Psychiatric clinics treat depression with magnetic pulses through the scalp, in daily sessions of about half an hour. We make clinic equipment, sell it from a catalogue, and need a TMS therapy system: a powered treatment chair with head support, and a coil on an arm with its pulse generator and touchscreen.

One operator seats the patient, brings the coil to the head by hand and lets go. The coil must then stay there, also if the power fails. Nothing that moves under power may trap a foot. The system works indoors, is wiped with disinfectant, and must meet IEC 60601-1. The screen mounts on VESA 100.

| Item | Target or limit |
|---|---|
| Volume | 200 a year |
| Field, 20 mm under the scalp | 162 V/m, 10 pulses a second for 4 s |
| Scalp face of the coil | 43 °C at most |
| Coil with its handle | 3.7 kg |
| Height adjustment of the coil | 450 mm or more |
| Push that the locked coil resists at its face | 35 N |
| Force to guide the released coil | 20 N at most |
| Patient | 160 kg |
| Seat lift | 220 mm or more, within 25 s |
| Backrest | 50° to 85° from level |
| Armrest, load at its front end | 800 N |
| Width of the chair | 850 mm at most |
| Clinic door for what is rolled between rooms | 810 x 2,030 mm clear |
| Mass | 320 kg in all; 170 kg for the heaviest unit moved on site |
| Mains | 120 V, 60 Hz, 1,400 W |
| Cost to build | USD 18,000, with USD 150,000 of tooling at most |

The designer's answer:

**What the dose asks of coil and socket**

A 50 µF capacitor at 1,700 V stores ½ × 50 µF × 1,700² = 72 J. Into 17.5 µH it gives 1,700 × √(50/17.5) = 2.9 kA for 186 µs. At 10 pulses a second that is 720 W even if no energy came back, so a 1,000 W charger will do. Computer, screen, fans, contactors and brakes add about 154 W, which leaves some 245 W of the 1,400 W for losses and the chair's drives.

An air coil needs more current for the same field. I wind two coils of five turns on an iron core of 168 varnished laminations, 0.35 mm each. The legs carry 17.5 µH × 2.87 kA / (10 turns × 40 × 58.8 mm) = 2.1 T, where the steel saturates; the dose takes 1.8 T. The core takes about 2.7 kg of the 3.7 kg allowed.

**Four choices that set the layout**

| Choice | Loses | Wins |
|---|---|---|
| Where the arm stands | On the chair: one unit of about 245 kg even without ballast, over the 170 kg limit | A wheeled console of about 150 kg beside a chair of about 115 kg |
| How the arm carries the coil | Motors: several drives, plus sensing so that none presses on the head. Springs: their pull and lever change with the arm's angle | Steel counterweights; the mass limit has room for them |
| Seat lift | One-stage column: 255 mm of travel and 150 mm of overlap put the deck at 443 mm when down | Parallel links: 309 mm |
| Large covers | Injection moulds: too much tooling for 200 sets a year | Thermoformed ABS on one-sided tools |

**An arm that floats by hand**

The arm has a 200 mm slide, a mast swivel, a pitch axis and a tip pivot. The tip is 445 mm from the pitch axis, and ±35° gives 2 × 445 × sin 35° = 510 mm of height.

Wrist and coil weigh about 5.3 kg. They pull 5.3 × 9.81 × 0.445 = 23 N m, plus 4.7 N m at the treatment tilt of 24°. Nine steel plates of 1.05 kg, 298 mm behind the axis, give 27.7 N m.

At the tip, a friction gas spring of 150 N on a 31 mm lever carries those 4.7 N m. Its 130 N of friction holds the tilt, and 130 × 31 / 280 = 14 N at the coil moves it.

Under the tip, the coil hangs in a ring of 165 mm radius about its own centre. Its face is 43 mm from that centre, so a 35 N push across its middle turns it with only 1.5 N m, and hand clamps will do.

**Holding 35 N with the power off**

All four brakes are set by springs. The worst lever from the mast to the coil's face is 0.77 m.

| Axis | Brake | Left at the coil's face |
|---|---|---|
| Slide | Rail clamp, 400 N | 400 N |
| Swivel | 32 N m | 32 / 0.77 = 42 N |
| Pitch | Rod lock, 2,000 N x 26 mm = 52 N m | (52 − 8 out of balance) / 0.77 = 57 N |
| Tip | Rod lock, 2,000 N x 13 mm = 26 N m | (26 − 13 of weight and spring) / 0.32 = 41 N |

Someone may also steady himself on the arm. A pull of 200 N at 1,618 mm height puts 1.2 kN on the upper of two 6205 bearings. It bends the hollow 25 mm journal with 154 N m, or 106 MPa, which C45 steel carries, as it yields at 305 MPa or more.

**Lifting a 160 kg patient**

The links are 430 mm long and turn on 16 mm shoulder screws. Over its 95 mm stroke the actuator raises the seat 254 mm, and at the worst point the seat moves 2.72 times as fast as the rod. Patient and lifted parts come to about 250 kg: 250 × 9.81 × 2.72 = 6.7 kN of the actuator's 10 kN. At 5 mm/s the lift takes 19 s.

- **Backrest.** With 60 % of the patient 400 mm up the back at 45°, plus the backrest itself, the moment is about 320 N m. On a 97 mm lever that is 3.3 kN of 6 kN.
- **Leg rest.** When level, 6 kN on 57.6 mm holds about 346 N m. 600 N at the heel end needs 277 N m with the leg rest's own weight.
- **Armrests.** 800 N × 0.535 m = 428 N m on ratchet hinges of 600 N m. The 30 mm S355 bar between them sees about 155 MPa, and the 15 mm spines about 165 MPa.

All three actuators have self-locking screws, so the chair stays put without power.

**Feet, hands and high voltage**

Four pressure-sensitive edges lie under the carrier, under both sides of the lower links and behind the heel pad. One closed loop through them stops the lift and leg rest going down; both still go up. A stop button on the backrest cuts the chair's drives. One on a rear door opens the pulse contactors and sets the arm's brakes.

A steel case covers the pulse circuit. A socket is live only with its plug in and the coil cool. Thermistors stop the pulses at 36 °C, and should they fail, a separate cut-out of 40 ± 3 °C opens by 43 °C. One of 45 °C could open 5 °C over the limit. The early stop has its price: from a room at 22 °C the coil may warm by 14 °C, not by the 19 °C that a stop at 41 °C would allow.

**Pieces and how they are made**

| Pieces | Material | Process, and what it asks |
|---|---|---|
| Chair frames, chassis with its ballast, posts | Steel S235 | Laser-cut or sawn, welded; pivots and rail seats finished afterwards |
| Lift covers, shroud, doors, power case | Steel S235 | Laser-cut and folded; the upper lift cover's lip is rolled and welded on |
| Large covers | ABS, V0 grade on the console | Thermoformed; 3° of draft on most walls, rims trimmed on a router |
| Spindle, shafts | Steel C45 | Turned |
| Beam, cheeks, halo parts, slide | Aluminium 6061-T6 | Laser-cut, milled or turned |
| Display arm | Aluminium A356 | Investment cast, bores machined |
| Coil shells, caps, head guides | PA12 | Sintered; no tool |
| Head housing, socket blocks | ABS | Injection moulded; the only such tools |
| Cushions | Plywood, foam | Routed, moulded, upholstered |

Actuators, brakes, rails, bearings, castors, electrical units and screen are bought. So is the patient's step, which the model leaves out.

**Leads through a moving mast**

Five leads roll in one loop between cabinet and slide: 350 mm laid, about 320 mm needed. Four serve brakes and one the screen. Three go on up through the hollow spindle. The pitch brake's lead lies in a loose half turn round its shaft, so the arm's swing hardly changes its length. The coil's thick cable hangs free.

**Building and opening it**

The chair is built from the base up: lower links, upper links, carrier, seat, then back and leg rest. Its control box lifts out through a hatch. In the console the pulse circuit is wired and tested from above before its case goes on. Slide table and swivel are built on the bench, and so is the arm with its tip. Two rear doors, five screws each, give access.

**Check against the brief**

Five changes named in this text are not yet in the model that follows, and all five hold up its release.

| Target | Verdict |
|---|---|
| 162 V/m | To be tested; estimate 197 V/m at full output |
| 10 pulses a second for 4 s; 43 °C | To be tested; the coil has no forced cooling, stops at 36 °C and may need pauses |
| Coil 3.7 kg | Estimate 3.7 kg, no margin; to be weighed, and any excess must come off the shells or the core |
| Coil height 450 mm | Met, 510 mm |
| Locked coil, 35 N | Met by brake ratings, 41 N at the worst place; hand clamps to be tested |
| Guiding force 20 N | Missed: 14 N at the treatment tilt with the arm level, up to about 28 N between 4° and 43°, about 40 N with the wrist swung right out; to follow the weight, the tip needs a gas spring with less friction, which leaves the tilt to the brake, on a lever that a rod from the mast keeps upright while the arm pitches; space for the rod and the new balance are still to be worked out |
| Patient 160 kg | Met in the seat, 6.7 of 10 kN; missed at the heel end of the leg rest, as told below |
| Seat lift | Met, 254 mm in 19 s |
| Backrest | Met, 45° to 90° |
| No trapped foot | To be tested; four safety edges, none under the backrest, whose shell stays more than 300 mm above the floor |
| Armrest 800 N | Met on one side at a time: 428 of 600 N m in the hinge, and with the backrest upright 800 N × 401 mm / 77 mm = 4.2 of 6 kN in its actuator; missed on both sides at once, which takes 2 × 4.2 = 8.4 kN, so it must become one of 10 kN, with a stronger crank and cross tube, and room for them has to be found |
| Chair width | Met, 769 mm over the armrests |
| Door | Base met, 788 mm over castors turned outward; height met, about 1,940 mm with the arm fully up; folding arm and screen into that width to be tried |
| Mass | To be weighed; estimates are 265 to 300 kg, no unit over about 165 kg, which leaves 20 kg for the step, the stronger actuators and links, the chair's longer stance and any further ballast |
| 1,400 W | To be tested; the lift's 24 V × 7.5 A = 180 W leaves 65 W for losses, so it has to be worked out whether the charger must wait while the chair moves |
| IEC 60601-1 | To be tested; tipping of the console is the doubtful point |
| VESA 100 | Met, four M4 screws on a square of 100 mm |
| Wiped with disinfectant | Not shown; ABS can craze and unsealed PA12 soaks up liquid, so the agents must be named and both finishes proved against them |
| 200 a year; cost and tooling | Not costed, and to be priced before release; thermoformed covers, sintered housings and an arm without motors serve it |

Weak spots, all still open:

- The seat's front edge is still about 635 mm high when down, so short patients need a step. A broad, non-slip one with a handrail, rated for the 160 kg patient, comes with the chair. The manual and a label on the step say that it must be taken away before the chair moves, or the leg rest could come down on it and on a foot. A label can't prevent that, so a switch in the safety edges' loop must also bar the way down while the step is in place.
- Nothing stops the arm from meeting the screen, so the operator moves one aside first; whether the screen's swing needs a further stop is to be settled.
- The leg rest is no seat for a heavy person. One will sit there all the same, so its actuator and frame, the lift's links and the base's stance must be reworked until 160 kg at the heel end neither breaks them nor tips the chair.
- Between the upper lift cover and the hood in front of it, a plain edge would leave a gap that narrows from about 30 to 7 mm as the seat rises, and a finger could be caught there. So a lip runs on from the cover's edge under the hood, curved about the links' pivot at 42 mm, and leaves a slit of about 3 mm at any height. But behind the lip the hood's edge still closes on the cover, from about 30 mm to about 8 mm with the seat right up, and can pinch a finger laid there. So the hood's edge must be cut back by 20 mm and the lip run on as much further under it, which leaves about 25 mm; that too must be tried with a test finger.
- The console is narrow for its height. On castors 50 mm further in, turned inward, and without ballast, a sideways pull of 130 × 9.81 × 0.19 / 1.62 = 150 N at the pitch axis would tip it. So the castors stand as far out as the door allows, and two steel bars of 9.5 kg under the chassis bring the base, with its greater width, 20 kg more: 150 × 9.81 × 0.24 / 1.62 = 218 N. That is little more than the 200 N pull reckoned with above, and screen and arm swung to the side lower it. So nobody may lean on the arm, and the sum must be redone with both swung out; if it falls below 200 N, more ballast must go under the chassis, within the 170 kg. Then tipping must be tested with the screen swung out.

design.py (build123d, millimetres) builds the pieces and their assembly, and ends with product, the parts list, where each made piece names the folder of its shop programs. Its other words: bodies: what moves as one, the first standing still; joins: how the copies of a body hold; joints: a tree, each at 0 in the pose drawn; stops: copies that meet at the end of a range; loops: pins that close a linkage; cables: drawn only; order: each copy with the way it comes from, and how far; show: about six seconds of the product at work; bends: pressed aside as the other moves; carries: the load of its use; yearly: how many are made in a year; spec: the ratings, loads, sizes and flows of such a product; drives: what moves each axis; tools: tool points with their payload; tolerances: datums, sizes and fits that matter, by piece. Part 1 of 6:

FILE: design.py
"""TMS therapy system: a powered treatment chair with head support, and a wheeled console with a braked coil arm."""

import functools
import math

from build123d import *


X, Y, Z = Vector(1, 0, 0), Vector(0, 1, 0), Vector(0, 0, 1)
SIDES = (-1, 1)
UP = (Align.CENTER, Align.CENTER, Align.MIN)
DOWN = (Align.CENTER, Align.CENTER, Align.MAX)
PITCH = {3: 0.5, 4: 0.7, 5: 0.8, 6: 1, 8: 1.25, 10: 1.5, 12: 1.75}
CLEAR = {3: 3.4, 4: 4.5, 5: 5.5, 6: 6.6, 8: 9, 10: 11, 12: 13.5}
CLINCH = {3: (4.2, 6.3, 1.5), 4: (5.4, 7.9, 2)}  # self-clinching nuts: hole, outside, height
DRAFT = 3  # of thermoformed covers
SKIRT = 10  # a formed sheet runs on past its trimmed rim
SEAM, GLUE = 0.3, 0.1  # gaps at a trimmed rim, open and bonded
BEDDING = 0.05  # under the head of a screw on a grained cover
SLOT_PLAY = 0.3  # of a stop pin in its curved slot
OVERSIZE = 0.025  # of a dowel pin over its reamed hole
DISC, PACK = 1, 3  # heights of a disc spring and of a pack of three, as their screws press them; free, they are 1.25 and 4.05 high
LEAD_IN = 0.5  # chamfer at the mouth of a seat
TENON, TENON_PLAY = (40, 8), 0.2  # sets a cheek in its plate for welding
VINYL = 1  # thickness of the upholstery

# Walls of the thermoformed covers: what is left of the stock sheet after the draw
BASE_COVER_WALL = 3
TOWER_WALL = 2.5
SEAT_SIDE_WALL = 2.5
BACK_SHELL_WALL = 2.5
LEG_SHELL_WALL = 2.5
SKIRT_WALL = 2.5
PAN_WALL = 2.5
FLANK_WALL = 3
FRONT_WALL = 3
TRIM_WALL = 2.5
TOP_WALL = 2.5
ARM_WALL = 2.5
DISPLAY_WALL = 2.5


# ---------------------------------------------------------------- drawing aids
def aim(at, way, across=None):
    """A place at a point, with its z along a way."""
    return Location(Plane(Vector(at), x_dir=across, z_dir=Vector(way)))


def spot(frame, *point):
    """Where a point of a frame lies."""
    return (frame * Pos(*point)).position


def heading(frame, way):
    """Where a direction of a frame points."""
    return spot(frame, *way) - frame.position


def raised(places, height):
    return [place * Pos(0, 0, height) for place in places]


def side_view(frame, y, z):
    """A point of a frame, seen along x."""
    return tuple(spot(frame, 0, y, z))[1:]


def polar(radius, angle, centre=(0, 0)):
    return (centre[0] + radius * math.cos(math.radians(angle)), centre[1] + radius * math.sin(math.radians(angle)))


def lean(height, angle=DRAFT):
    return height * math.tan(math.radians(angle))


def both_sides(half):
    """The corners of a symmetric outline from those of its +x half."""
    return [*half, *[(-c[0], *c[1:]) for c in reversed(half) if c[0]]]


def outline(corners, inset=0):
    """A closed outline through (x, y) corners, moved inward by inset; a third number rounds the corner."""
    turn = sum(a[0] * b[1] - b[0] * a[1] for a, b in zip(corners, [*corners[1:], corners[0]]))
    corners = list(corners if turn > 0 else corners[::-1])
    points, moved = [Vector(c[:2]) for c in corners], []
    for k, corner in enumerate(corners):
        a, b = (Z.cross(points[(k + i) % len(points)] - points[k + i - 1]).normalized() for i in (0, 1))
        radius = corner[2] - inset * math.copysign(1, a.cross(b).Z) if len(corner) == 3 else 0
        moved.append((points[k] + (a + b) * (inset / (1 + a.dot(b))), radius))
    with BuildSketch() as sketch:
        Polygon(*[point for point, _ in moved], align=None)
        for point, radius in moved:
            if radius > 0:
                fillet(sketch.vertices().sort_by_distance(point)[0], radius)
    return sketch.sketch


def curved_slot(radius, start, end, pin):
    """The slot in which a stop pin swings between two angles."""
    with BuildSketch() as sketch:
        with BuildLine(mode=Mode.PRIVATE) as path:
            CenterArc((0, 0), radius, start, end - start)
        SlotArc(path.wire(), pin + SLOT_PLAY)
    return sketch.sketch


def circles(points, d, mode=Mode.SUBTRACT):
    """Circles in the sketch at hand."""
    with Locations(*points):
        Circle(d / 2, mode=mode)


def drill(places, d, depth, skip=0, mode=Mode.SUBTRACT):
    """Holes in the part at hand, down the z of each place, from skip under it."""
    with Locations(*[place * Pos(0, 0, -skip) for place in places]):
        Cylinder(d / 2, depth, align=DOWN, mode=mode)


def lead_ins(places, d):
    """Chamfers at the mouths of seats in the part at hand."""
    with Locations(*places):
        Cone(d / 2, d / 2 + LEAD_IN, LEAD_IN, align=DOWN, mode=Mode.SUBTRACT)


def mouths(thickness, points, x=0):
    """Both ends of holes through a plate that stands across x."""
    return [aim((x + s * thickness / 2, *p), s * X) for p in points for s in SIDES]


def tenons(stations, z, way):
    """Tenons on a cheek's edge, in the sketch at hand."""
    with Locations(*[(y, z + way * TENON[1] / 2) for y in stations]):
        Rectangle(*TENON)


def mortises(stations):
    """Slots for the tenons of both cheeks, in the sketch at hand."""
    with Locations(*[(s * CHEEK_X, y) for s in SIDES for y in stations]):
        Rectangle(CHEEK + TENON_PLAY, TENON[0] + TENON_PLAY, mode=Mode.SUBTRACT)


def insert_holes(places, thread, depth, cored=0):
    """Seats of heat-set inserts in the part at hand; in a moulding a tapered pin cores the boss further."""
    drill(places, thread + 1, depth)
    if cored:
        with Locations(*raised(places, -depth)):
            Cone(thread / 2 + 0.1, thread / 2 + 0.5, cored, align=DOWN, mode=Mode.SUBTRACT)


def block(x, y, z, mode=Mode.ADD):
    """A box in the part at hand, between two values on each axis."""
    with Locations((sum(x) / 2, sum(y) / 2, sum(z) / 2)):
        Box(abs(x[1] - x[0]), abs(y[1] - y[0]), abs(z[1] - z[0]), mode=mode)


def turned(profile):
    """A piece of revolution about z from its (radius, z) corners."""
    with BuildPart() as piece:
        with BuildSketch(Plane.XZ):
            add(outline(profile))
        revolve(axis=Axis.Z)
    return piece.part


def box_tube(size, wall, length, plane):
    """A length of square tube, centred on its plane."""
    with BuildPart() as tube:
        with BuildSketch(plane):
            RectangleRounded(size, size, 1.5 * wall)
            RectangleRounded(size - 2 * wall, size - 2 * wall, 0.5 * wall, mode=Mode.SUBTRACT)
        extrude(amount=length / 2, both=True)
    return tube.part


def channel(half, depth, sheet, radius):
    """The section of a sheet folded to a U: outside of the web on y = 0, legs to y = depth."""
    with BuildSketch() as sketch:
        add(outline(both_sides([(half, 0, radius + sheet), (half, depth), (half - sheet, depth), (half - sheet, sheet, radius)])))
    return sketch.sketch


def tub(corners, depth, edge, inset, roof=None):
    """The drafted body of a formed cover with its rim on z = 0, inset under its skin; roof is a sloping top."""
    below = SKIRT + bool(inset)
    with BuildPart() as body:
        with BuildSketch(Plane.XY.offset(-below)):
            add(outline(corners, inset - lean(below)))
        extrude(amount=below + depth - inset, taper=DRAFT)
        if roof:
            split(bisect_by=roof.offset(-inset), keep=Keep.BOTTOM)
        fillet(body.faces().sort_by(Axis.Z)[-1].edges(), edge - inset)
    return body.part


@functools.cache
def formed(body, wall, gap=0):
    """A sheet drawn over body(wall), with its rim trimmed a gap above z = 0."""
    with BuildPart() as shell:
        add(body(0))
        add(body(wall), mode=Mode.SUBTRACT)
        split(bisect_by=Plane.XY.offset(gap), keep=Keep.TOP)
    return shell.part


def between(rows, at):
    """The row at a station, eased between the given ones."""
    a, b = next((a, b) for a, b in zip(rows, rows[1:]) if at <= b[0] or b is rows[-1])
    t = min(max((at - a[0]) / (b[0] - a[0]), 0), 1)
    return [p + (q - p) * (t + t * t * (3 - 2 * t)) / 2 for p, q in zip(a[1:], b[1:])]


def round_off(radius, distance):
    """How far a corner of this radius falls back at a distance from its end."""
    return radius - math.sqrt(max(radius**2 - (radius - distance) ** 2, 0)) if distance < radius else 0


# ---------------------------------------------------------------- standard parts
@functools.cache
def make_screw(kind, d, length):
    head_d, head_h = {"cap": (1.5 * d + 1, d), "button": (1.9 * d, 0.55 * d), "pan": (1.9 * d, 0.83 * d), "capped": (18, 3), "sunk": (2.24 * d, 0.62 * d)}[kind]
    with BuildPart() as screw:
        Cylinder(d / 2, length, align=DOWN)
        if kind == "pan":
            chamfer(screw.edges().sort_by(Axis.Z)[0], 0.4 * d)
        if kind == "sunk":
            Cone(d / 2, head_d / 2, head_h, align=DOWN)
        else:
            Cylinder(head_d / 2, head_h, align=UP)
            fillet(screw.edges().sort_by(Axis.Z)[-1], head_h * {"cap": 0.1, "pan": 0.5}.get(kind, 0.8))
        if kind != "capped":
            with BuildSketch(Plane.XY.offset(0 if kind == "sunk" else head_h)):
                RegularPolygon((0.4 if kind == "cap" else 0.3) * d, 6, major_radius=False)
            extrude(amount=-head_h / 2, mode=Mode.SUBTRACT)
    return screw.part


@functools.cache
def make_ring(bore, outside, width):
    """A washer, bush or bearing ring, standing on z = 0."""
    with BuildPart() as ring:
        with BuildSketch():
            Circle(outside / 2)
            Circle(bore / 2, mode=Mode.SUBTRACT)
        extrude(amount=width)
    return ring.part


def make_bush(bore, outside, width):
    """A wrapped bush on z = 0, with a lead-in at each end."""
    r, tip = outside / 2, outside / 2 - 0.4
    return turned([(bore / 2, 0), (tip, 0), (r, 1), (r, width - 1), (tip, width), (bore / 2, width)])


def make_insert(thread, length):
    with BuildPart() as insert:
        Cylinder(thread / 2 + 0.5, length, align=DOWN)
        Hole(thread / 2)
    return insert.part


@functools.cache
def make_dowel(d, length):
    with BuildPart() as dowel:
        Cylinder((d + OVERSIZE) / 2, length, align=UP)
        chamfer(dowel.edges().filter_by(GeomType.CIRCLE), 0.1 * d)
    return dowel.part


def make_disc_spring(outside, bore, thick):
    """Its outer edge bears on z = 0."""
    return turned([(outside / 2, 0), (outside / 2, thick), (bore / 2, DISC), (bore / 2, DISC - thick)])


def make_spring_pack(outside, bore, thick):
    """Three disc springs, laid alternately; the outer edge of the first bears on z = 0."""
    r, hole, rise = outside / 2, bore / 2, DISC - thick
    return turned([(r, 0), (r, thick), (hole + 0.4, DISC), (r, DISC + rise), (r, PACK - rise), (hole, PACK), (hole, PACK - thick), (r - 0.4, 2 * DISC), (hole, DISC + thick), (hole, rise)])


SHOULDER = {10: (8, 13, 16, 7), 16: (12, 18, 24, 11)}  # ISO 7379: thread, its length, head, its height


@functools.cache
def make_shoulder_screw(d, length):
    """The shoulder seats on z = 0 and the thread points down."""
    thread, reach, head_d, head_h = SHOULDER[d]
    with BuildPart() as screw:
        Cylinder(thread / 2, reach, align=DOWN)
        Cylinder(d / 2 - 0.03, length, align=UP)
        with Locations((0, 0, length)):
            Cylinder(head_d / 2, head_h, align=UP)
        chamfer(screw.edges().sort_by(Axis.Z)[-1], 0.8)
        with BuildSketch(Plane.XY.offset(length + head_h)):
            RegularPolygon(d / 4, 6, major_radius=False)
        extrude(amount=-head_h / 2, mode=Mode.SUBTRACT)
    return screw.part


@functools.cache
def make_standoff(thread, length):
    """Hexagon stand-off on z = 0, with a stud below and a tapped hole above."""
    with BuildPart() as standoff:
        with BuildSketch():
            RegularPolygon(thread - 0.5, 6, major_radius=False)
        extrude(amount=length)
        Cylinder(thread / 2, 1.6 * thread, align=DOWN)
        drill([Pos(0, 0, length)], thread, min(2.4 * thread, length - 2))
    return standoff.part


@functools.cache
def make_knob(d, height, hub, thread, stud, lobes=0):
    """A clamping knob: its hub bears on z = 0 and the stud points down."""
    with BuildPart() as knob:
        with BuildSketch(Plane.XY.offset(hub)):
            Circle(d / 2)
        extrude(amount=height)
        fillet(knob.edges().sort_by(Axis.Z)[-1], min(height * (0.3 if lobes else 0.8), d * 0.4))
        if lobes:
            with PolarLocations(0.64 * d, lobes):
                Cylinder(0.25 * d, hub + height, align=UP, mode=Mode.SUBTRACT)
        Cylinder(thread, hub, align=UP)
        Cylinder(thread / 2, stud, align=DOWN)
    return knob.part


def make_foot():
    with BuildPart() as foot:
        with Locations((0, 0, -BASE_Z)):
            Cylinder(25, 16, align=UP)
        fillet(foot.edges().sort_by(Axis.Z)[-1], 8)
        with BuildSketch():
            RegularPolygon(8.5, 6, major_radius=False)
        extrude(amount=-14)
        Cylinder(5, 30, align=UP)
    return foot.part


# Linear actuators: pins along x, the rear one at the origin, the rod toward +z, the motor toward +y.
# The seat's have slotted eyes for a tab; the lift's solid eyes lie in forks.
# Each is built to its axis's travel, so that its end switches and inner stops are the ends of the range.
SEAT_DRIVE = dict(tube=38, motor=46, offset=46, can=92, gear=45, eye=28, slot=6.4, pin=10, rod=25)
LIFT_DRIVE = dict(tube=50, motor=60, offset=60, can=115, gear=55, eye=32, slot=0, pin=12, rod=30)
ACTUATORS = {"lift": dict(LIFT_DRIVE, closed=352, stroke=95), "back": dict(SEAT_DRIVE, closed=289, stroke=72), "leg": dict(SEAT_DRIVE, closed=278, stroke=90)}
PIN_PLAY = 0.2


def make_actuator(closed, tube, motor, offset, can, gear, eye, slot, pin, rod, **_):
    low, top = eye / 2 + 4, closed - 24
    with BuildPart() as case:
        with BuildSketch(Plane.XY.offset(low)):
            with Locations((0, offset / 2)):
                SlotCenterToCenter(offset, motor + 6, rotation=90)
        extrude(amount=gear)
        with Locations((0, offset, low + gear)):
            Cylinder(motor / 2 - 2, can, align=UP)
        with Locations((0, 0, low + gear)):
            Cylinder(tube / 2, top - low - gear, align=UP)
        fillet(case.edges().group_by(Axis.Z)[0], 2.5)
        with BuildSketch(Plane.YZ):
            add(outline(both_sides([(eye / 2, -eye / 2, 10), (eye / 2, low)])))
            circles([(0, 0)], pin + PIN_PLAY)
        extrude(amount=eye / 2, both=True)
        if slot:
            block((-slot / 2, slot / 2), (-eye, eye), (-eye, low - 2), Mode.SUBTRACT)
        drill([Pos(0, 0, top)], rod + 0.2, top - low - gear + 2)
    return case.part


def make_actuator_rod(closed, gear, eye, slot, pin, rod, **_):
    with BuildPart() as ram:
        drill([Pos(0, 0, closed - 22)], rod, closed - eye / 2 - gear - 28, mode=Mode.ADD)
        with BuildSketch(Plane.YZ):
            add(outline(both_sides([(rod / 2, closed - 23), (rod / 2, closed + pin + 2, 8)])))
        extrude(amount=eye / 2, both=True)
        drill([aim((rod, 0, closed), X)], pin + PIN_PLAY, 2 * rod)
        if slot:
            block((-slot / 2, slot / 2), (-rod, rod), (closed - 20, closed + 20), Mode.SUBTRACT)
    return ram.part


def make_clevis_pin(d, grip, clip):
    """The head bears on z = 0; the groove takes a DIN 6799 clip of size d - 2."""
    r, groove = d / 2 - 0.02, -grip - 0.4
    return turned([(0, 3), (d / 2 + 2, 3), (d / 2 + 2, 0), (r, 0), (r, groove), (d / 2 - 1, groove), (d / 2 - 1, groove - clip - 0.1), (r, groove - clip - 0.1), (r, groove - 4), (r - 1, groove - 5), (0, groove - 5)])


def make_clinch_nut(thread, shank, outside, height):
    """Its body stands on the sheet, z = 0."""
    return turned([(thread / 2, -0.9), (shank / 2, -0.9), (shank / 2, 0), (outside / 2, 0), (outside / 2, height), (thread / 2, height)])


def make_cable_bush(hole, bore, length):
    """Its flange bears on z = 0."""
    return turned([(bore / 2, -length), (hole / 2, -length), (hole / 2, 0), (hole / 2 + 2, 0), (hole / 2 + 2, 2, 0.8), (bore / 2, 2)])


def make_clip(groove, outside, thickness, gap):
    with BuildPart() as clip:
        with BuildSketch():
            Circle(outside / 2)
            Circle(groove / 2, mode=Mode.SUBTRACT)
            Rectangle(gap, outside, align=(Align.CENTER, Align.MIN), mode=Mode.SUBTRACT)
        extrude(amount=thickness)
    return clip.part


def make_cable_clip(d):
    """Its pad sticks on z = 0, and the lead runs along y."""
    with BuildPart() as clip:
        Box(18, 18, 2, align=UP)
        with BuildSketch(Plane.XZ):
            add(outline(both_sides([(d / 2 + 2, 1), (d / 2 + 2, CLIP_REACH + d / 2 + 2, 3)])))
            circles([(0, CLIP_REACH)], d)
        extrude(amount=4, both=True)
    return clip.part


def make_loop_clip():
    """For leads side by side; its pad sticks on z = 0, and they run along y."""
    with BuildPart() as clip:
        Box(38, 25, 2, align=UP)
        with BuildSketch(Plane.XZ):
            add(outline(both_sides([(12.5, 1), (12.5, CLIP_REACH + 5, 4)])))
            with Locations((0, CLIP_REACH)):
                RectangleRounded(20.4, 6, 1.5, mode=Mode.SUBTRACT)
        extrude(amount=6, both=True)
    return clip.part


def make_unit(length, width, height, foot=3, ear=14, hole=4):
    """A boxed electric unit on z = 0, with a fixing ear at each end."""
    with BuildPart() as unit:
        with BuildSketch():
            RectangleRounded(width, length, 4)
        extrude(amount=height)
        chamfer(unit.edges().group_by(Axis.Z)[-1], 1.5)
        with BuildSketch():
            RectangleRounded(0.6 * width, length + 2 * ear, 3)
            circles([(0, s * (length + ear) / 2) for s in SIDES], CLEAR[hole])
        extrude(amount=foot)
    return unit.part


STOP_HOLE = 22.5  # for a 22 mm panel button, IEC 60947-5-1


def make_stop_button():
    """Mushroom head and contact block; its collar bears on z = 0."""
    return turned([(0, -34), (10, -34), (10, -14), (11, -14), (11, 0), (15, 0), (15, 8), (9, 8), (9, 14), (20, 14), (20, 26, 9), (0, 26)])


def ear_screws(place, length, foot=3, ear=14):
    return [place * Pos(0, s * (length + ear) / 2, foot) for s in SIDES]


# ================================================================ CHAIR
# ---------------------------------------------------------------- base and lift
BASE_HALF, WAIST_HALF, TAIL_HALF = 315, 168, 142
BASE_STEPS = (0, 215, 395, 632, 850)  # front, end of the front wing, rear wing, tail
BASE_RIM, BASE_TOP = 25, 85
BASE_Z, BASE_PLATE = 28, 10
BASE_DECK = BASE_Z + BASE_PLATE
FEET = [(s * 287, y) for s in SIDES for y in (28, 604)] + [(s * 112, 820) for s in SIDES]
CHEEK_X, CHEEK = 75, 10  # middle and thickness of the plates that carry the pivots
LINK, PIVOT, BUSH = 15, 16, 18  # thickness of a link, its shoulder screw and the seat of its bush
LINK_X = CHEEK_X + CHEEK / 2 + PIVOT / 2
LINK_LENGTH, LINK_HALF, LIFT_ANGLE = 430, 25, 2
UPPER_PIVOT, LOWER_PIVOT = (135, 245), (180, 140)
UPPER_END, LOWER_END = (polar(LINK_LENGTH, LIFT_ANGLE, p) for p in (UPPER_PIVOT, LOWER_PIVOT))
UPPER, LOWER = (Pos(0, *p) * Rot(LIFT_ANGLE, 0, 0) for p in (UPPER_PIVOT, LOWER_PIVOT))
LINK_TUBE, LINK_TUBE_Y, LINK_SCREWS = 40, 355, (180, 290)
LIFT_FOOT, LIFT_EYE = (160, 76), (LINK_TUBE_Y, -45)  # the actuator's pins on the base and on the upper link
TAB = 6  # plates at the actuators' eyes
FORK_X = (LIFT_DRIVE["eye"] + 1 + TAB) / 2
GRIPS = {"lift": 2 * FORK_X + TAB, "back": SEAT_DRIVE["eye"], "leg": SEAT_DRIVE["eye"]}
CHAIR_EARTH = Pos(-15, 552, BASE_DECK)
COVER_SHEET = 1.5
COVER_LIP = (42, 117)  # radius about the upper pivot, and half width, of the lip that runs on under the tower cover
HANDSET_SOCKET = Pos(0, 115, LINK_HALF + COVER_SHEET)
CORD_GRIP = aim((40, BASE_STEPS[-1] - lean(28), BASE_RIM + 28), (0, 1, lean(1)))
CABLE_HOLE, CABLE_HOLE_D = (0, 570), 40
DECK_Z, DECK, DECK_Y, SHROUD_HALF = 325, 10, (345, 648), 136
TOWER_HALF, TOWER_Y, TOWER_APEX, TOWER_FOOT = 140, (60, 305), 48, (4, 6)
SEAT_BOLTS = [Pos(s * x, y, DECK_Z + DECK + 8) for s in SIDES for x, y in ((18, 415), (88, 586))]
CONTROL_BOX, CONTROL_LENGTH = Pos(0, 752, BASE_DECK), 130  # it lifts out through the hatch
HATCH_Y, HATCH_HALF, HATCH_LAP, HATCH = (660, 840), 85, (20, 7), 1.5
HATCH_SCREWS = [Pos(s * CHEEK_X, y, BASE_TOP + HATCH) for s in SIDES for y in (680, 805)]
UNDER_COVER = BASE_TOP - BASE_COVER_WALL
STEP_RIB, STEP_RIB_X = 3, (128, 294)  # they carry a foot that is set on a wing of the base
STEP_RIBS = [Pos(s * sum(STEP_RIB_X) / 2, y + 62 * k, BASE_DECK) for s in SIDES for y in (112, 515) for k in (-1, 0, 1)]
TOWER_TENONS, CARRIER_TENONS = (130, 750), (555, 618)
SHROUD_FRONT, SHROUD_LOW, SHROUD_SWEEP, SHROUD = 462, 127, 160, 2  # with the lift down, the steel stays 25 over the base
SAFETY_EDGE = 15  # soft switching strip under the shroud
EDGE_CLIP, CLIP_REACH = aim((30, DECK_Y[1], 175), -Y, X), 10  # grips its lead
LINK_EDGE, LINK_EDGE_X, LINK_EDGE_Y = 12, 102, (150, 400)  # switching strips under both sides of the lower lift cover
LINK_EDGES = [LOWER * Pos(s * LINK_EDGE_X, 0, -LINK_HALF - COVER_SHEET) for s in SIDES]
LINK_CLIP_Y = 122  # a clip under each lower link grips the strip's lead
LINK_CLIPS = [LOWER * aim((s * LINK_X, LINK_CLIP_Y, -LINK_HALF), -Z, Y) for s in SIDES]

CAP_Z = 56
BASE_SCREWS = [
    *[aim((x, lean(CAP_Z - BASE_RIM), CAP_Z), (0, -1, lean(1))) for x in (-140, 140)],
    *[aim((s * (x - lean(CAP_Z - BASE_RIM)), y, CAP_Z), (s, 0, lean(1))) for s in SIDES for x, y in ((BASE_HALF, 112), (WAIST_HALF, 315), (BASE_HALF, 515))],
]


def lugs(screws, z, way):
    """The places of the lugs that stand on a plate behind screws."""
    return [aim((p.position.X, p.position.Y, z), way, Vector(heading(p, Z).X, heading(p, Z).Y, 0)) for p in screws]


LUGS = lugs(BASE_SCREWS, BASE_DECK, Z)
TOWER_LEAN = math.degrees(math.atan2(UPPER_PIVOT[0] - TOWER_APEX - TOWER_Y[0], UPPER_PIVOT[1] - BASE_TOP))
TOWER_FRONT = Pos(0, TOWER_Y[0], BASE_TOP) * Rot(90 - TOWER_LEAN, 0, 0)
TOWER_SCREWS = [TOWER_FRONT * Pos(s * CHEEK_X, 95, 0) for s in SIDES]
SHROUD_SCREWS = [aim((s * CHEEK_X, DECK_Y[1] + 2, z), Y) for s in SIDES for z in (190, 295)]


def pivots(x, points):
    """Places on both sides of the chair, each facing outward."""
    return [aim((s * x, *p), s * X) for p in points for s in SIDES]


def base_plan():
    y0, y1, y2, y3, y4 = BASE_STEPS
    return both_sides([(BASE_HALF, y0, 16), (BASE_HALF, y1, 16), (WAIST_HALF, y1, 10), (WAIST_HALF, y2, 10), (BASE_HALF, y2, 16), (BASE_HALF, y3, 16), (TAIL_HALF, y3, 10), (TAIL_HALF, y4, 16)])


def make_base_plate():
    with BuildPart() as plate:
        with BuildSketch(Plane.XY.offset(BASE_Z)):
            add(outline(base_plan(), 4.5))
            with Locations((0, 400)):
                RectangleRounded(100, 260, 20, mode=Mode.SUBTRACT)
            with Locations(*[(s * 195, y) for s in SIDES for y in (112, 515)]):
                RectangleRounded(110, 70, 20, mode=Mode.SUBTRACT)
            with Locations((0, CONTROL_BOX.position.Y)):
                RectangleRounded(96, 104, 20, mode=Mode.SUBTRACT)
            circles(FEET, 10)
            mortises(TOWER_TENONS)
        extrude(amount=BASE_PLATE)
        drill([CHAIR_EARTH], 5, BASE_PLATE)
        drill(ear_screws(CONTROL_BOX, CONTROL_LENGTH), 4, 20)
    return plate.part


def make_tower_cheek():
    front = [side_view(TOWER_FRONT, up, -TOWER_WALL) for up in (70, 120)]
    with BuildPart() as cheek:
        with BuildSketch(Plane.YZ):
            add(outline([(86, BASE_DECK), (825, BASE_DECK), (825, UNDER_COVER, 8), (275, UNDER_COVER, 15), (205, 165), (157, 255), (118, 260), front[1], front[0], (86, 120)]))
            tenons(TOWER_TENONS, BASE_DECK, -1)
            circles([UPPER_PIVOT], 46, Mode.ADD)
            circles([UPPER_PIVOT, LOWER_PIVOT], 12)
            circles([LIFT_FOOT], 22)  # way for the actuator's pin
        extrude(amount=CHEEK / 2, both=True)
        drill([Pos(-CHEEK_X, 0, 0) * p for p in (TOWER_SCREWS[1], *HATCH_SCREWS[2:])], 5, 20)
    return cheek.part


def make_step_rib():
    length, height = STEP_RIB_X[1] - STEP_RIB_X[0], UNDER_COVER - BASE_DECK - SEAM
    with BuildPart() as rib:
        with BuildSketch(Plane.XZ):
            add(outline(both_sides([(length / 2, 0), (length / 2, height, 6)])))
            with Locations((0, height / 2)):
                with GridLocations(length / 2 - 4, 1, 2, 1):
                    SlotOverall(62, 20, mode=Mode.SUBTRACT)
        extrude(amount=STEP_RIB / 2, both=True)
    return rib.part


def hatch_outline(side=0, end=0):
    return outline(both_sides([(HATCH_HALF - side, HATCH_Y[0] + end, 10), (HATCH_HALF - side, HATCH_Y[1] - end, 10)]))


def make_service_hatch():
    with BuildPart() as hatch:
        with BuildSketch(Plane.XY.offset(BASE_TOP)):
            add(hatch_outline())
        extrude(amount=HATCH)
        drill(HATCH_SCREWS, CLEAR[5], HATCH)
    return hatch.part


def make_cover_lug():
    """Stands on a plate behind a cover's screw; x points out of the cover."""
    face = Pos(0, 0, CAP_Z - BASE_DECK) * Rot(0, 90 - DRAFT, 0)
    low, high = (spot(face, h, 0, -BASE_COVER_WALL) for h in (10, -10))
    with BuildPart() as lug:
        with BuildSketch(Plane.XZ):
            add(outline([(-16, 0), (-5, 0), (low.X, low.Z), (high.X, high.Z), (-16, high.Z)]))
        extrude(amount=6, both=True)
        drill([face], 5, 25)
    return lug.part


def make_lift_anchor():
    y, z = LIFT_FOOT
    with BuildPart() as anchor:
        with BuildSketch(Plane.YZ):
            add(outline([(y - 50, BASE_DECK), (y + 20, BASE_DECK), (y + 20, z - 22), (y + 14, z + 16, 14), (y - 20, z + 16, 16)]))
            circles([LIFT_FOOT], LIFT_DRIVE["pin"] + PIN_PLAY)
        extrude(amount=TAB / 2, both=True)
    return anchor.part


BASE_COVER = Pos(0, 0, BASE_RIM)


def base_cover_body(inset):
    return tub(base_plan(), BASE_TOP - BASE_RIM, 7, inset)


def make_base_cover():
    with BuildPart() as cover:
        add(formed(base_cover_body, BASE_COVER_WALL))
        with BuildSketch():
            with Locations((0, 184)):
                RectangleRounded(230, 222, 12)
            with Locations((0, LIFT_FOOT[0])):  # the actuator's pin comes out here, under the tower cover
                RectangleRounded(2 * TOWER_HALF - 9, 26, 6)
            add(hatch_outline(*HATCH_LAP))
        extrude(amount=BASE_TOP, mode=Mode.SUBTRACT)
        drill([BASE_COVER.inverse() * p for p in BASE_SCREWS + HATCH_SCREWS], 6.6, 8, -2)
        drill([BASE_COVER.inverse() * CORD_GRIP], 16, 8, -2)
    return cover.part


TOWER_COVER = Pos(0, 0, BASE_TOP)


def tower_body(inset):
    """A wedge with a round apex about the upper pivot."""
    height, front, rear = UPPER_PIVOT[1] - BASE_TOP, *TOWER_Y
    slope = math.degrees(math.atan2(rear - UPPER_PIVOT[0], height) - math.asin(TOWER_APEX / math.hypot(rear - UPPER_PIVOT[0], height)))
    peak = (rear - front) / (lean(1, TOWER_LEAN) + lean(1, slope))
    below = SKIRT + bool(inset)
    with BuildPart() as body:
        with BuildSketch(Plane.YZ):
            add(outline([(front - lean(40, TOWER_LEAN), -40), (rear + lean(40, slope), -40), (front + lean(peak, TOWER_LEAN), peak, TOWER_APEX)], inset))
        extrude(amount=TOWER_HALF + 10, both=True)
        for s in SIDES:
            split(bisect_by=Plane((s * TOWER_HALF, 0, 0), z_dir=(s, 0, lean(1))).offset(-inset), keep=Keep.BOTTOM)
        split(bisect_by=Plane.XY.offset(-below), keep=Keep.TOP)
        fillet([e for e in body.edges() if abs(e.center().X) > 100 and e.center().Z > 0], 10 - inset)
        proud, high = TOWER_FOOT  # a bead along the foot of each side
        with BuildPart() as bead:
            with BuildSketch(Plane.XY.offset(-below)):
                with Locations((0, (front + rear) / 2 - 3)):
                    RectangleRounded(2 * (TOWER_HALF + proud + lean(below) - inset), rear - front - 36 + 2 * (lean(below) - inset), 12 + lean(below) - inset)
            extrude(amount=below + high - inset, taper=DRAFT)
            fillet(bead.edges().group_by(Axis.Z)[-1], 4 - inset)
    return body.part


def make_tower_cover():
    with BuildPart() as cover:
        add(formed(tower_body, TOWER_WALL, SEAM))
        with BuildSketch(Plane.XY.offset(-1)):
            add(outline(both_sides([(120, UPPER_PIVOT[0] + 6, 11), (120, 400)])))
        extrude(amount=250, mode=Mode.SUBTRACT)
        drill([TOWER_COVER.inverse() * p for p in TOWER_SCREWS], CLEAR[5], 8, -2)
    return cover.part


def make_lift_link():
    with BuildPart() as link:
        with BuildSketch(Plane.YZ):
            with Locations((LINK_LENGTH / 2, 0)):
                SlotCenterToCenter(LINK_LENGTH, 2 * LINK_HALF)
            circles([(0, 0), (LINK_LENGTH, 0)], BUSH)
        extrude(amount=LINK / 2, both=True)
        lead_ins(mouths(LINK, [(0, 0), (LINK_LENGTH, 0)]), BUSH)
        drill([aim((0, y, s * LINK_HALF), s * Z) for y in LINK_SCREWS for s in SIDES], 5, 15)
    return link.part


def make_link_tube():
    return box_tube(LINK_TUBE, 3, 2 * LINK_X - LINK, Plane.YZ)


def make_lift_lug():
    (y, z), face, half = LIFT_EYE, LINK_TUBE_Y - LINK_TUBE / 2, LINK_TUBE / 2
    with BuildPart() as lug:
        with BuildSketch(Plane.YZ):
            add(outline([(face, half - 5), (face, -half), (face + 2 * half - 5, -half), (y + 21, z - 18, 16), (y - 18, z - 18, 16), (face - 14, -half), (face - 14, half - 5)]))
            circles([LIFT_EYE], LIFT_DRIVE["pin"] + PIN_PLAY)
        extrude(amount=TAB / 2, both=True)
    return lug.part


def link_screws(way):
    return [aim((s * LINK_X, y, way * (LINK_HALF + COVER_SHEET)), way * Z) for s in SIDES for y in LINK_SCREWS]


def lift_cover(way, half, depth, web, legs):
    """A channel on the links' edges; its web is cut back from the ends of its legs."""
    skin = way * (LINK_HALF + COVER_SHEET)
    with BuildPart() as cover:
        with BuildSketch(Plane((0, legs[0], skin), x_dir=(way, 0, 0), z_dir=(0, 1, 0))):
            add(channel(half, depth, COVER_SHEET, 3))
        extrude(amount=legs[1] - legs[0])
        for cut in ((legs[0] - 1, web[0]), (web[1], legs[1] + 1)):
            block((-half - 1, half + 1), cut, (skin + way, skin - way * 8), Mode.SUBTRACT)
        drill(link_screws(way), CLEAR[5], 3)
    return cover.part


def make_upper_lift_cover():
    with BuildPart() as cover:
        add(lift_cover(1, 118, 66, (30, 385), (14, 412)))
        drill([HANDSET_SOCKET], 16, COVER_SHEET)
    return cover.part


def make_cover_lip():
    """It stands on the front edge of the upper lift cover, and keeps fingers out of the gap to the tower cover."""
    (radius, half), skin = COVER_LIP, LINK_HALF + COVER_SHEET
    with BuildPart() as lip:
        with BuildSketch(Plane.YZ):
            Circle(radius)
            Circle(radius - COVER_SHEET, mode=Mode.SUBTRACT)
            add(outline([(-4, skin), (radius + 1, skin), (radius + 1, radius + 1), (-4, radius + 1)]), mode=Mode.INTERSECT)
        extrude(amount=half, both=True)
    return lip.part


def make_lower_lift_cover():
    return lift_cover(-1, 113, 112, (165, 385), (14, 412))


def make_carrier_cheek():
    with BuildPart() as cheek:
        with BuildSketch(Plane.YZ):
            add(outline([(528, DECK_Z), (DECK_Y[1], DECK_Z), (DECK_Y[1], 128, 20), (590, 128, 20), (536, 250, 30)]))
            tenons(CARRIER_TENONS, DECK_Z, 1)
            circles([UPPER_END, LOWER_END], 12)
        extrude(amount=CHEEK / 2, both=True)
        drill([Pos(-CHEEK_X, 0, 0) * p for p in SHROUD_SCREWS[2:]], 5, 18)
    return cheek.part


def make_carrier_deck():
    with BuildPart() as deck:
        with BuildSketch(Plane.XY.offset(DECK_Z)):
            add(outline(both_sides([(SHROUD_HALF - 3, DECK_Y[0], 50), (SHROUD_HALF - 3, DECK_Y[1], 12)])))
            circles([CABLE_HOLE], CABLE_HOLE_D)
            mortises(CARRIER_TENONS)
        extrude(amount=DECK)
        drill(SEAT_BOLTS, 10, 30)
    return deck.part


def shroud_wall(proud, thickness):
    """A channel round the carrier, proud of the shroud's skin."""
    rear = DECK_Y[1] + SHROUD + proud
    with BuildPart() as wall:
        with BuildSketch(Plane((0, rear, BASE_TOP), x_dir=(-1, 0, 0), z_dir=(0, 0, 1))):
            add(channel(SHROUD_HALF + proud, rear - SHROUD_FRONT + proud, thickness, 10 + SHROUD + proud - thickness))
        extrude(amount=DECK_Z - BASE_TOP)
    return wall.part


def shroud_side(grown):
    front, low, rear = SHROUD_FRONT - grown, SHROUD_LOW - grown, DECK_Y[1] + 10
    return outline([(front, DECK_Z), (front, low, SHROUD_SWEEP + grown), (rear, low), (rear, DECK_Z)])


def make_carrier_shroud():
    with BuildPart() as shroud:
        add(shroud_wall(0, SHROUD))
        with BuildSketch(Plane.YZ):
            add(shroud_side(0))
        extrude(amount=SHROUD_HALF, both=True, mode=Mode.INTERSECT)
        drill(SHROUD_SCREWS, CLEAR[5], 3)
    return shroud.part


def make_safety_edge():
    """It follows the shroud's lower edge, as high as a foot reaches."""
    with BuildPart() as edge:
        add(shroud_wall(3, SHROUD + 6))
        with BuildSketch(Plane.YZ):
            add(shroud_side(SAFETY_EDGE))
            add(shroud_side(0), mode=Mode.SUBTRACT)
        extrude(amount=SHROUD_HALF + 4, both=True, mode=Mode.INTERSECT)
        split(bisect_by=Plane.XY.offset(SHROUD_LOW + 70), keep=Keep.BOTTOM)
    return edge.part


def make_link_edge():
    """It sticks under z = 0 and runs along y."""
    with BuildPart() as edge:
        with BuildSketch(Plane.XZ.offset(-LINK_EDGE_Y[1])):
            add(outline(both_sides([(LINK_EDGE / 2, -LINK_EDGE, 5), (LINK_EDGE / 2, 0)])))
        extrude(amount=LINK_EDGE_Y[1] - LINK_EDGE_Y[0])
    return edge.part


# ---------------------------------------------------------------- seat, back and leg frames
SEAT_TILT, BACK_ANGLE, LEG_ANGLE = 7, 78, 57
BACK_PIVOT, LEG_PIVOT = (530, 502), (75, 555)
BACK_SET, LEG_SET = 109, 23  # from each pivot to the underside of its cushion
SEAT = Pos(0, 70, 585) * Rot(-SEAT_TILT, 0, 0)
BACK = Pos(0, *BACK_PIVOT) * Rot(BACK_ANGLE, 0, 0) * Pos(0, 0, -BACK_SET)
LEG = Pos(0, *LEG_PIVOT) * Rot(LEG_ANGLE, 0, 0) * Pos(0, 0, LEG_SET)
PAN, LEG_PAN, BOARD = 3, 5, 12
SEAT_CHEEK_X = 105
RIB_X = SEAT_CHEEK_X + CHEEK / 2 + PIVOT / 2
FOOT_Z, FOOT_PLATE = DECK_Z + DECK, 8
SEAT_HALF, SEAT_PAN_Y = 285, (80, 450)
SEAT_TUBES, ANCHOR_EYE = (110, 393), (55, -77)  # cross tubes, and each actuator's pin from its tube
BACK_DRIVE_X, LEG_DRIVE_X = -42, 42
CRANK_TUBE = 30
BACK_TUBE, BACK_EYE = (-25, 28), (-84, 60)
LEG_TUBE, LEG_EYE = (-58, -30), (-45, -74)
ANCHORS = [SEAT * Pos(x, y, -PAN - LINK_TUBE / 2) * Rot(0, 0, turn) for x, y, turn in zip((BACK_DRIVE_X, LEG_DRIVE_X), SEAT_TUBES, (0, 180))]
SEAT_FIXINGS = [(s * 200, y) for s in SIDES for y in (125, 405)]
BACK_FIXINGS = [(s * 170, y) for s in SIDES for y in (185, 495)]
CALF_FIXINGS = [(s * 225, y) for s in SIDES for y in (-65, -245)]
HEEL_FIXINGS = [(s * 150, y) for s in SIDES for y in (-352, -392)]
HEEL_HALF, HEEL_END = 235, -420  # of the leg pan
HEEL_EDGE, HEEL_EDGE_Y, HEEL_EDGE_HALF = 12, (-450, -400), 250  # a switching strip behind the heel pad; it leads the pad by 5 on the way down
HEEL_LEAD = aim((0, -300, -13), -Y)  # its lead enters the leg shell here
SEAT_SIDE_SCREWS = [(201, -19), (425, -19)]
SEAT_SIDE_DEPTH = 70
SHELL_SLOPE, SHELL_DEPTH, SHELL_GAP = 5.5, 112, 0.5
SHELL_FACE = Pos(0, 0, -SHELL_DEPTH) * Rot(SHELL_SLOPE, 0, 0)  # the outside of the back shell, z inward
BACK_SHELL = Pos(0, 0, -SHELL_GAP) * Rot(0, 180, 0)
BACK_SHELL_SCREWS = [SHELL_FACE * aim((s * RIB_X, y, 0), -Z) for s in SIDES for y in (110, 500)]
SHELL_HALF, SIDE_SCREW_AT = 285, (197, -PAN - CAP_Z + BASE_DECK)
SIDE_SCREWS = [aim((s * (SHELL_HALF - lean(-SIDE_SCREW_AT[1] - SHELL_GAP)), *SIDE_SCREW_AT), (s, 0, -lean(1))) for s in SIDES]
SIDE_LUGS = lugs(raised(SIDE_SCREWS, BASE_COVER_WALL - BACK_SHELL_WALL), -PAN, -Z)
HANDSET = SHELL_FACE * aim((RIB_X, 440, 0), -Z, X)
CHAIR_STOP = SHELL_FACE * aim((0, 360, 0), -Z, X)
LEG_SHELL, LEG_SHELL_DEPTH, LEG_SLOPE = Pos(0, 0, -LEG_PAN) * Rot(0, 180, 0), 72, 8.5  # thin at its lower end, it stays 25 clear of the tower cover
LEG_FACE = Pos(0, 0, -LEG_PAN - LEG_SHELL_DEPTH) * Rot(-LEG_SLOPE, 0, 0)  # the outside of the leg shell, z inward
LEG_SHELL_SCREWS = [LEG_FACE * aim((s * RIB_X, y, 0), -Z) for s in SIDES for y in (-130, -240)]
ARM_BAR, ARM_BAR_AT, ARM_BAR_HALF, ARM_BRACKET = 30, (322, -25), 289, 10
ARMREST = Pos(0, *side_view(BACK, *ARM_BAR_AT))
ARMREST_RANGE, ARMREST_WIDTH = (-100, 36), 75
HINGE_D, HINGE, HINGE_HUB, HINGE_SQUARE, HINGE_PCD, HINGE_STOP = 76, 10, 46, 24, 61, 14
HINGE_HOLES = [polar(HINGE_PCD / 2, a) for a in range(0, 360, 60)]
HINGES = [ARMREST * aim((s * (ARM_BAR_HALF + ARM_BRACKET), 0, 0), s * X, Z) for s in SIDES]
ARMREST_X = ARM_BAR_HALF + ARM_BRACKET + HINGE + 0.5 + LINK / 2
SPINE_SEATS = raised(HINGES, HINGE + 0.5 + LINK)
STEM, STEM_KNOB, STEM_TOP, STEM_TRAVEL = 20, 500, 632, 100
GUIDE_BAR, GUIDE_Y, STEM_STRAP, STEM_PLAY = (45, 30), (STEM_KNOB - 30, STEM_KNOB + 66), (40, 5), 0.3
STEM_Z = STEM / 2 + STEM_PLAY - PAN - GUIDE_BAR[1]


def actuator(x, foot, eye, drive):
    """The places of an actuator's case and rod between two pins, with the motor uppermost."""
    way = Vector(0, eye[0] - foot[0], eye[1] - foot[1])
    case = aim((x, *foot), way, -X if way.Y > 0 else X)
    return case, case * Pos(0, 0, way.length - drive["closed"])


DRIVE_PINS = {
    "lift": (0, LIFT_FOOT, side_view(UPPER, *LIFT_EYE)),
    "back": (BACK_DRIVE_X, side_view(ANCHORS[0], *ANCHOR_EYE), side_view(BACK, *BACK_EYE)),
    "leg": (LEG_DRIVE_X, side_view(ANCHORS[1], *ANCHOR_EYE), side_view(LEG, *LEG_EYE)),
}
DRIVES = {name: actuator(*pins, ACTUATORS[name]) for name, pins in DRIVE_PINS.items()}
CLEVIS_PINS = [aim((x + side * GRIPS[name] / 2, *p), side * X, heading(DRIVES[name][0], Z).cross(X) * side * way)
               for name, (x, *ends) in DRIVE_PINS.items() for side in [1 if x <= 0 else -1] for p, way in zip(ends, (1, -1))]


def make_seat_foot():
    with BuildPart() as foot:
        with BuildSketch(Plane.XY.offset(FOOT_Z)):
            add(outline(both_sides([(SEAT_CHEEK_X + 13, 400, 10), (SEAT_CHEEK_X + 13, 630, 10)])))
            circles([CABLE_HOLE], CABLE_HOLE_D)
        extrude(amount=FOOT_PLATE)
        drill(SEAT_BOLTS, CLEAR[10], FOOT_PLATE)
    return foot.part


def make_seat_cheek():
    low = FOOT_Z + FOOT_PLATE
    with BuildPart() as cheek:
        with BuildSketch(Plane.YZ):
            add(outline([side_view(SEAT, 35, -PAN), side_view(SEAT, 445, -PAN), (546, 495), (520, 440), (520, 372, 12), (620, 358), (620, low), (410, low), (390, 400, 60), (135, 512), (84, 540), (75, 568)]))
            circles([BACK_PIVOT, LEG_PIVOT], 38, Mode.ADD)
            circles([BACK_PIVOT, LEG_PIVOT], 12)
            add(outline([(235, 505, 6), (400, 485, 10), (400, 430, 10)]), mode=Mode.SUBTRACT)
        extrude(amount=CHEEK / 2, both=True)
    return cheek.part


def make_seat_pan():
    front, rear = SEAT_PAN_Y
    with BuildPart() as pan:
        with BuildSketch(Plane((0, front, 0), x_dir=(1, 0, 0), z_dir=(0, 1, 0))):
            add(channel(SEAT_HALF, 36, PAN, PAN))
        extrude(amount=rear - front)
        with BuildSketch():
            with Locations((0, 255)):
                RectangleRounded(170, 220, 20)
                with GridLocations(380, 1, 2, 1):
                    RectangleRounded(110, 200, 20)
            with Locations((0, 400)):
                RectangleRounded(150, 70, 15)
            circles(SEAT_FIXINGS, CLEAR[5], Mode.ADD)
        extrude(amount=-PAN, mode=Mode.SUBTRACT)
        drill([aim((s * SEAT_HALF, *p), s * X) for s in SIDES for p in SEAT_SIDE_SCREWS], CLINCH[4][0], PAN)
    return pan.part


def make_seat_tube():
    return box_tube(LINK_TUBE, 3, 2 * SEAT_CHEEK_X - CHEEK, Plane.YZ)


def make_seat_anchor():
    (y, z), half = ANCHOR_EYE, LINK_TUBE / 2
    with BuildPart() as anchor:
        with BuildSketch(Plane.YZ):
            add(outline([(half, half - 5), (half, -half), (5 - half, -half), (5 - half, -half - 15), (y - 12, z - 14, 12), (y + 13, z - 14, 11), (y + 13, z + 15), (half + 14, half - 5)]))
            circles([ANCHOR_EYE], SEAT_DRIVE["pin"] + PIN_PLAY)
        extrude(amount=TAB / 2, both=True)
    return anchor.part


def seat_side_body(inset):
    return tub([(26, 110, 62), (26, -64, 90), (150, -142, 400), (320, -178, 300), (490, -150, 170), (570, -30, 110), (570, 110, 62)], SEAT_SIDE_DEPTH, 52, inset)


SEAT_SIDES = [SEAT * aim((s * (SEAT_HALF + SEAT_SIDE_WALL - SEAT_SIDE_DEPTH), 0, 0), s * X, s * Y) for s in SIDES]


@functools.cache
def make_left_seat_side():
    with BuildPart() as side:
        add(formed(seat_side_body, SEAT_SIDE_WALL))
        block((-20, 600), (-1, 150), (-1, 100), Mode.SUBTRACT)
        drill([Pos(*p, SEAT_SIDE_DEPTH) for p in SEAT_SIDE_SCREWS], CLEAR[4], 6, -1)
    return side.part


def make_right_seat_side():
    return mirror(make_left_seat_side(), Plane.YZ)


def make_back_rib():
    inside = [side_view(SHELL_FACE, y, BACK_SHELL_WALL) for y in (70, 520)]
    with BuildPart() as rib:
        with BuildSketch(Plane.YZ):
            add(outline([(16, BACK_SET), (10, 22, 15), (36, -PAN), (560, -PAN), (560, -28), inside[1], inside[0], (0, -30), (-14, 3), (-46, 8), (-46, 48), (-18, BACK_SET)]))
            circles([(0, BACK_SET)], 38, Mode.ADD)
            circles([(0, BACK_SET)], BUSH)
            circles([ARM_BAR_AT], ARM_BAR + 0.4)
            add(outline([(130, -24, 10), (290, -24, 10), (290, -62, 10), (130, -78, 10)]), mode=Mode.SUBTRACT)
            add(outline([(354, -21, 10), (402, -21, 10), (402, -52, 10), (354, -57, 10)]), mode=Mode.SUBTRACT)
        extrude(amount=LINK / 2, both=True)
        lead_ins(mouths(LINK, [(0, BACK_SET)]), BUSH)
        drill([Pos(-RIB_X, 0, 0) * p for p in (*BACK_SHELL_SCREWS[2:], HANDSET)], 5, 20)
    return rib.part


def make_back_pan():
    with BuildPart() as pan:
        with BuildSketch():
            add(outline(both_sides([(215, 90, 25), (215, 490, 30), (140, 572, 30)])))
            with Locations((0, SIDE_SCREW_AT[0])):  # ears for the lugs of the shell's sides
                RectangleRounded(2 * SHELL_HALF - 8, 24, 4)
            with Locations((0, 270)):
                RectangleRounded(180, 290, 25, mode=Mode.SUBTRACT)
            circles(BACK_FIXINGS, CLEAR[5])
        extrude(amount=-PAN)
    return pan.part


def make_crank_tube():
    return box_tube(CRANK_TUBE, 3, 2 * RIB_X - LINK, Plane.YZ)


def make_back_crank():
    (y, z), (ty, tz), half = BACK_EYE, BACK_TUBE, CRANK_TUBE / 2
    with BuildPart() as crank:
        with BuildSketch(Plane.YZ):
            add(outline([(ty - half, tz - half + 5), (ty - half, tz + half), (ty + half - 5, tz + half), (ty + half - 5, tz + half + 12), (y - 13, z + 16, 12), (y - 13, z - 12, 12)]))
            circles([BACK_EYE], SEAT_DRIVE["pin"] + PIN_PLAY)
        extrude(amount=TAB / 2, both=True)
    return crank.part


def make_leg_crank():
    (y, z), (ty, tz), half = LEG_EYE, LEG_TUBE, CRANK_TUBE / 2
    with BuildPart() as crank:
        with BuildSketch(Plane.YZ):
            add(outline([(ty - half + 5, tz - half), (ty + half, tz - half), (ty + half, tz + half - 5), (ty + half + 12, tz + half - 5), (y + 13, z - 13, 11), (y - 14, z - 13, 11)]))
            circles([LEG_EYE], SEAT_DRIVE["pin"] + PIN_PLAY)
        extrude(amount=TAB / 2, both=True)
    return crank.part


def make_leg_rib():
    inside = [side_view(LEG_FACE, y, LEG_SHELL_WALL) for y in (-262, -112)]
    with BuildPart() as rib:
        with BuildSketch(Plane.YZ):
            add(outline([(17, -LEG_PAN, 16), (-280, -LEG_PAN), (-280, -18), *inside, (-38, -52), (17, -38, 16)]))
            circles([(0, -LEG_SET)], BUSH)
        extrude(amount=LINK / 2, both=True)
        lead_ins(mouths(LINK, [(0, -LEG_SET)]), BUSH)
        drill([Pos(-RIB_X, 0, 0) * p for p in LEG_SHELL_SCREWS[2:]], 5, 20)
    return rib.part


def make_leg_pan():
    with BuildPart() as pan:
        with BuildSketch():
            add(outline(both_sides([(245, -30, 15), (245, -292, 15), (100, -292, 6), (100, -330, 6), (175, -330, 12), (HEEL_HALF, -396, 10), (HEEL_HALF, HEEL_END, 6)])))
            with Locations((0, -165)):
                RectangleRounded(180, 190, 20, mode=Mode.SUBTRACT)
                with GridLocations(324, 1, 2, 1):
                    RectangleRounded(54, 150, 15, mode=Mode.SUBTRACT)
            circles(CALF_FIXINGS + HEEL_FIXINGS, CLEAR[5])
        extrude(amount=-LEG_PAN)
    return pan.part


def make_heel_edge():
    """Its foot sticks behind the leg pan, and its bead lies against the pan's end."""
    tip, foot = HEEL_EDGE_Y
    with BuildPart() as edge:
        with BuildSketch(Plane.YZ):
            add(outline([(foot, -LEG_PAN), (HEEL_END, -LEG_PAN), (HEEL_END, -0.5), (tip, -0.5, 5), (tip, -HEEL_EDGE, 5), (foot, -HEEL_EDGE, 2)]))
        extrude(amount=HEEL_EDGE_HALF, both=True)
    return edge.part

def leg_shell_body(inset):
    roof = Plane(LEG_SHELL.inverse() * LEG_FACE * Rot(0, 180, 0))
    return tub(both_sides([(200, -300, 40), (200, -30, 40)]), LEG_SHELL_DEPTH + 10, 22, inset, roof)


def make_leg_shell():
    with BuildPart() as shell:
        add(formed(leg_shell_body, LEG_SHELL_WALL, SEAM))
        with BuildSketch(Plane.XY.offset(-1)):
            add(outline(both_sides([(145, -104, 12), (145, 0)])))
        extrude(amount=80, mode=Mode.SUBTRACT)
        drill([LEG_SHELL.inverse() * p for p in (*LEG_SHELL_SCREWS, HEEL_LEAD)], CLEAR[5], 6, -1)
    return shell.part


def back_shell_body(inset):
    roof = Plane(BACK_SHELL.inverse() * SHELL_FACE * Rot(0, 180, 0))
    return tub(both_sides([(SHELL_HALF, -25, 60), (SHELL_HALF, 300, 900), (250, 594, 135)]), SHELL_DEPTH + 10, 42, inset, roof)


def make_back_shell():
    face = BACK_SHELL.inverse() * SHELL_FACE
    bar = spot(SHELL_FACE.inverse(), 0, *ARM_BAR_AT)
    with BuildPart() as shell:
        add(formed(back_shell_body, BACK_SHELL_WALL))
        with BuildSketch(Plane(face).offset(bar.Z - ARM_BAR / 2 - 3)):
            with Locations((0, bar.Y)):
                Rectangle(700, ARM_BAR + 8)
        extrude(amount=60, mode=Mode.SUBTRACT)
        with BuildSketch(Plane(face).offset(14)):
            with Locations((0, 620)):
                Rectangle(STEM + 6, 120)
        extrude(amount=60, mode=Mode.SUBTRACT)
        drill([BACK_SHELL.inverse() * p for p in (*BACK_SHELL_SCREWS, *SIDE_SCREWS, HANDSET)], CLEAR[5], 6, -1)
        drill([BACK_SHELL.inverse() * CHAIR_STOP], STOP_HOLE, 6, -1)
        drill([Pos(0, STEM_KNOB, 80)], 20, 40)
    return shell.part


def make_handset():
    """Hand control in its holder; the holder's screw is at the origin."""
    with BuildPart() as handset:
        with BuildSketch():
            add(outline([(14, 5, 14), (78, 5, 14), (82, -168, 8), (10, -168, 8)]))
        extrude(amount=26)
        fillet(handset.edges().group_by(Axis.Z)[-1], 6)
        with BuildSketch():
            add(outline([(-11, 11, 5), (30, 11), (30, -40), (-11, -40, 5)]))
            circles([(0, 0)], CLEAR[5])
        extrude(amount=3)
        with Locations((46, -95, 26)):
            with GridLocations(26, 28, 2, 4):
                Cylinder(8, 1, align=UP)
    return handset.part


# ---------------------------------------------------------------- armrests
ARMREST_SPINE = [(-505, 93), (-95, 60, 120), (0, 26), (0, -26), (-62, 14, 60), (-150, 36, 200), (-505, 81)]
ARMREST_PLATE = (375, 50, 3)  # welded along the spine, it carries the foam's width
ARMREST_SLOPE = math.degrees(math.atan2(ARMREST_SPINE[0][1] - ARMREST_SPINE[1][1], ARMREST_SPINE[1][0] - ARMREST_SPINE[0][0]))
PLATE_AT = Pos(0, *ARMREST_SPINE[0]) * Rot(-ARMREST_SLOPE, 0, 0) * Pos(0, 3, -4 - ARMREST_PLATE[2] / 2)


def make_armrest_bar():
    with BuildPart() as bar:
        Cylinder(ARM_BAR / 2, 2 * ARM_BAR_HALF, rotation=(0, 90, 0))
    return bar.part


def make_armrest_bracket():
    """A flange on the bar's end; the hinge bears on z = 0."""
    with BuildPart() as bracket:
        with BuildSketch():
            Circle(HINGE_D / 2)
            circles(HINGE_HOLES, 6)
        extrude(amount=-ARM_BRACKET)
    return bracket.part
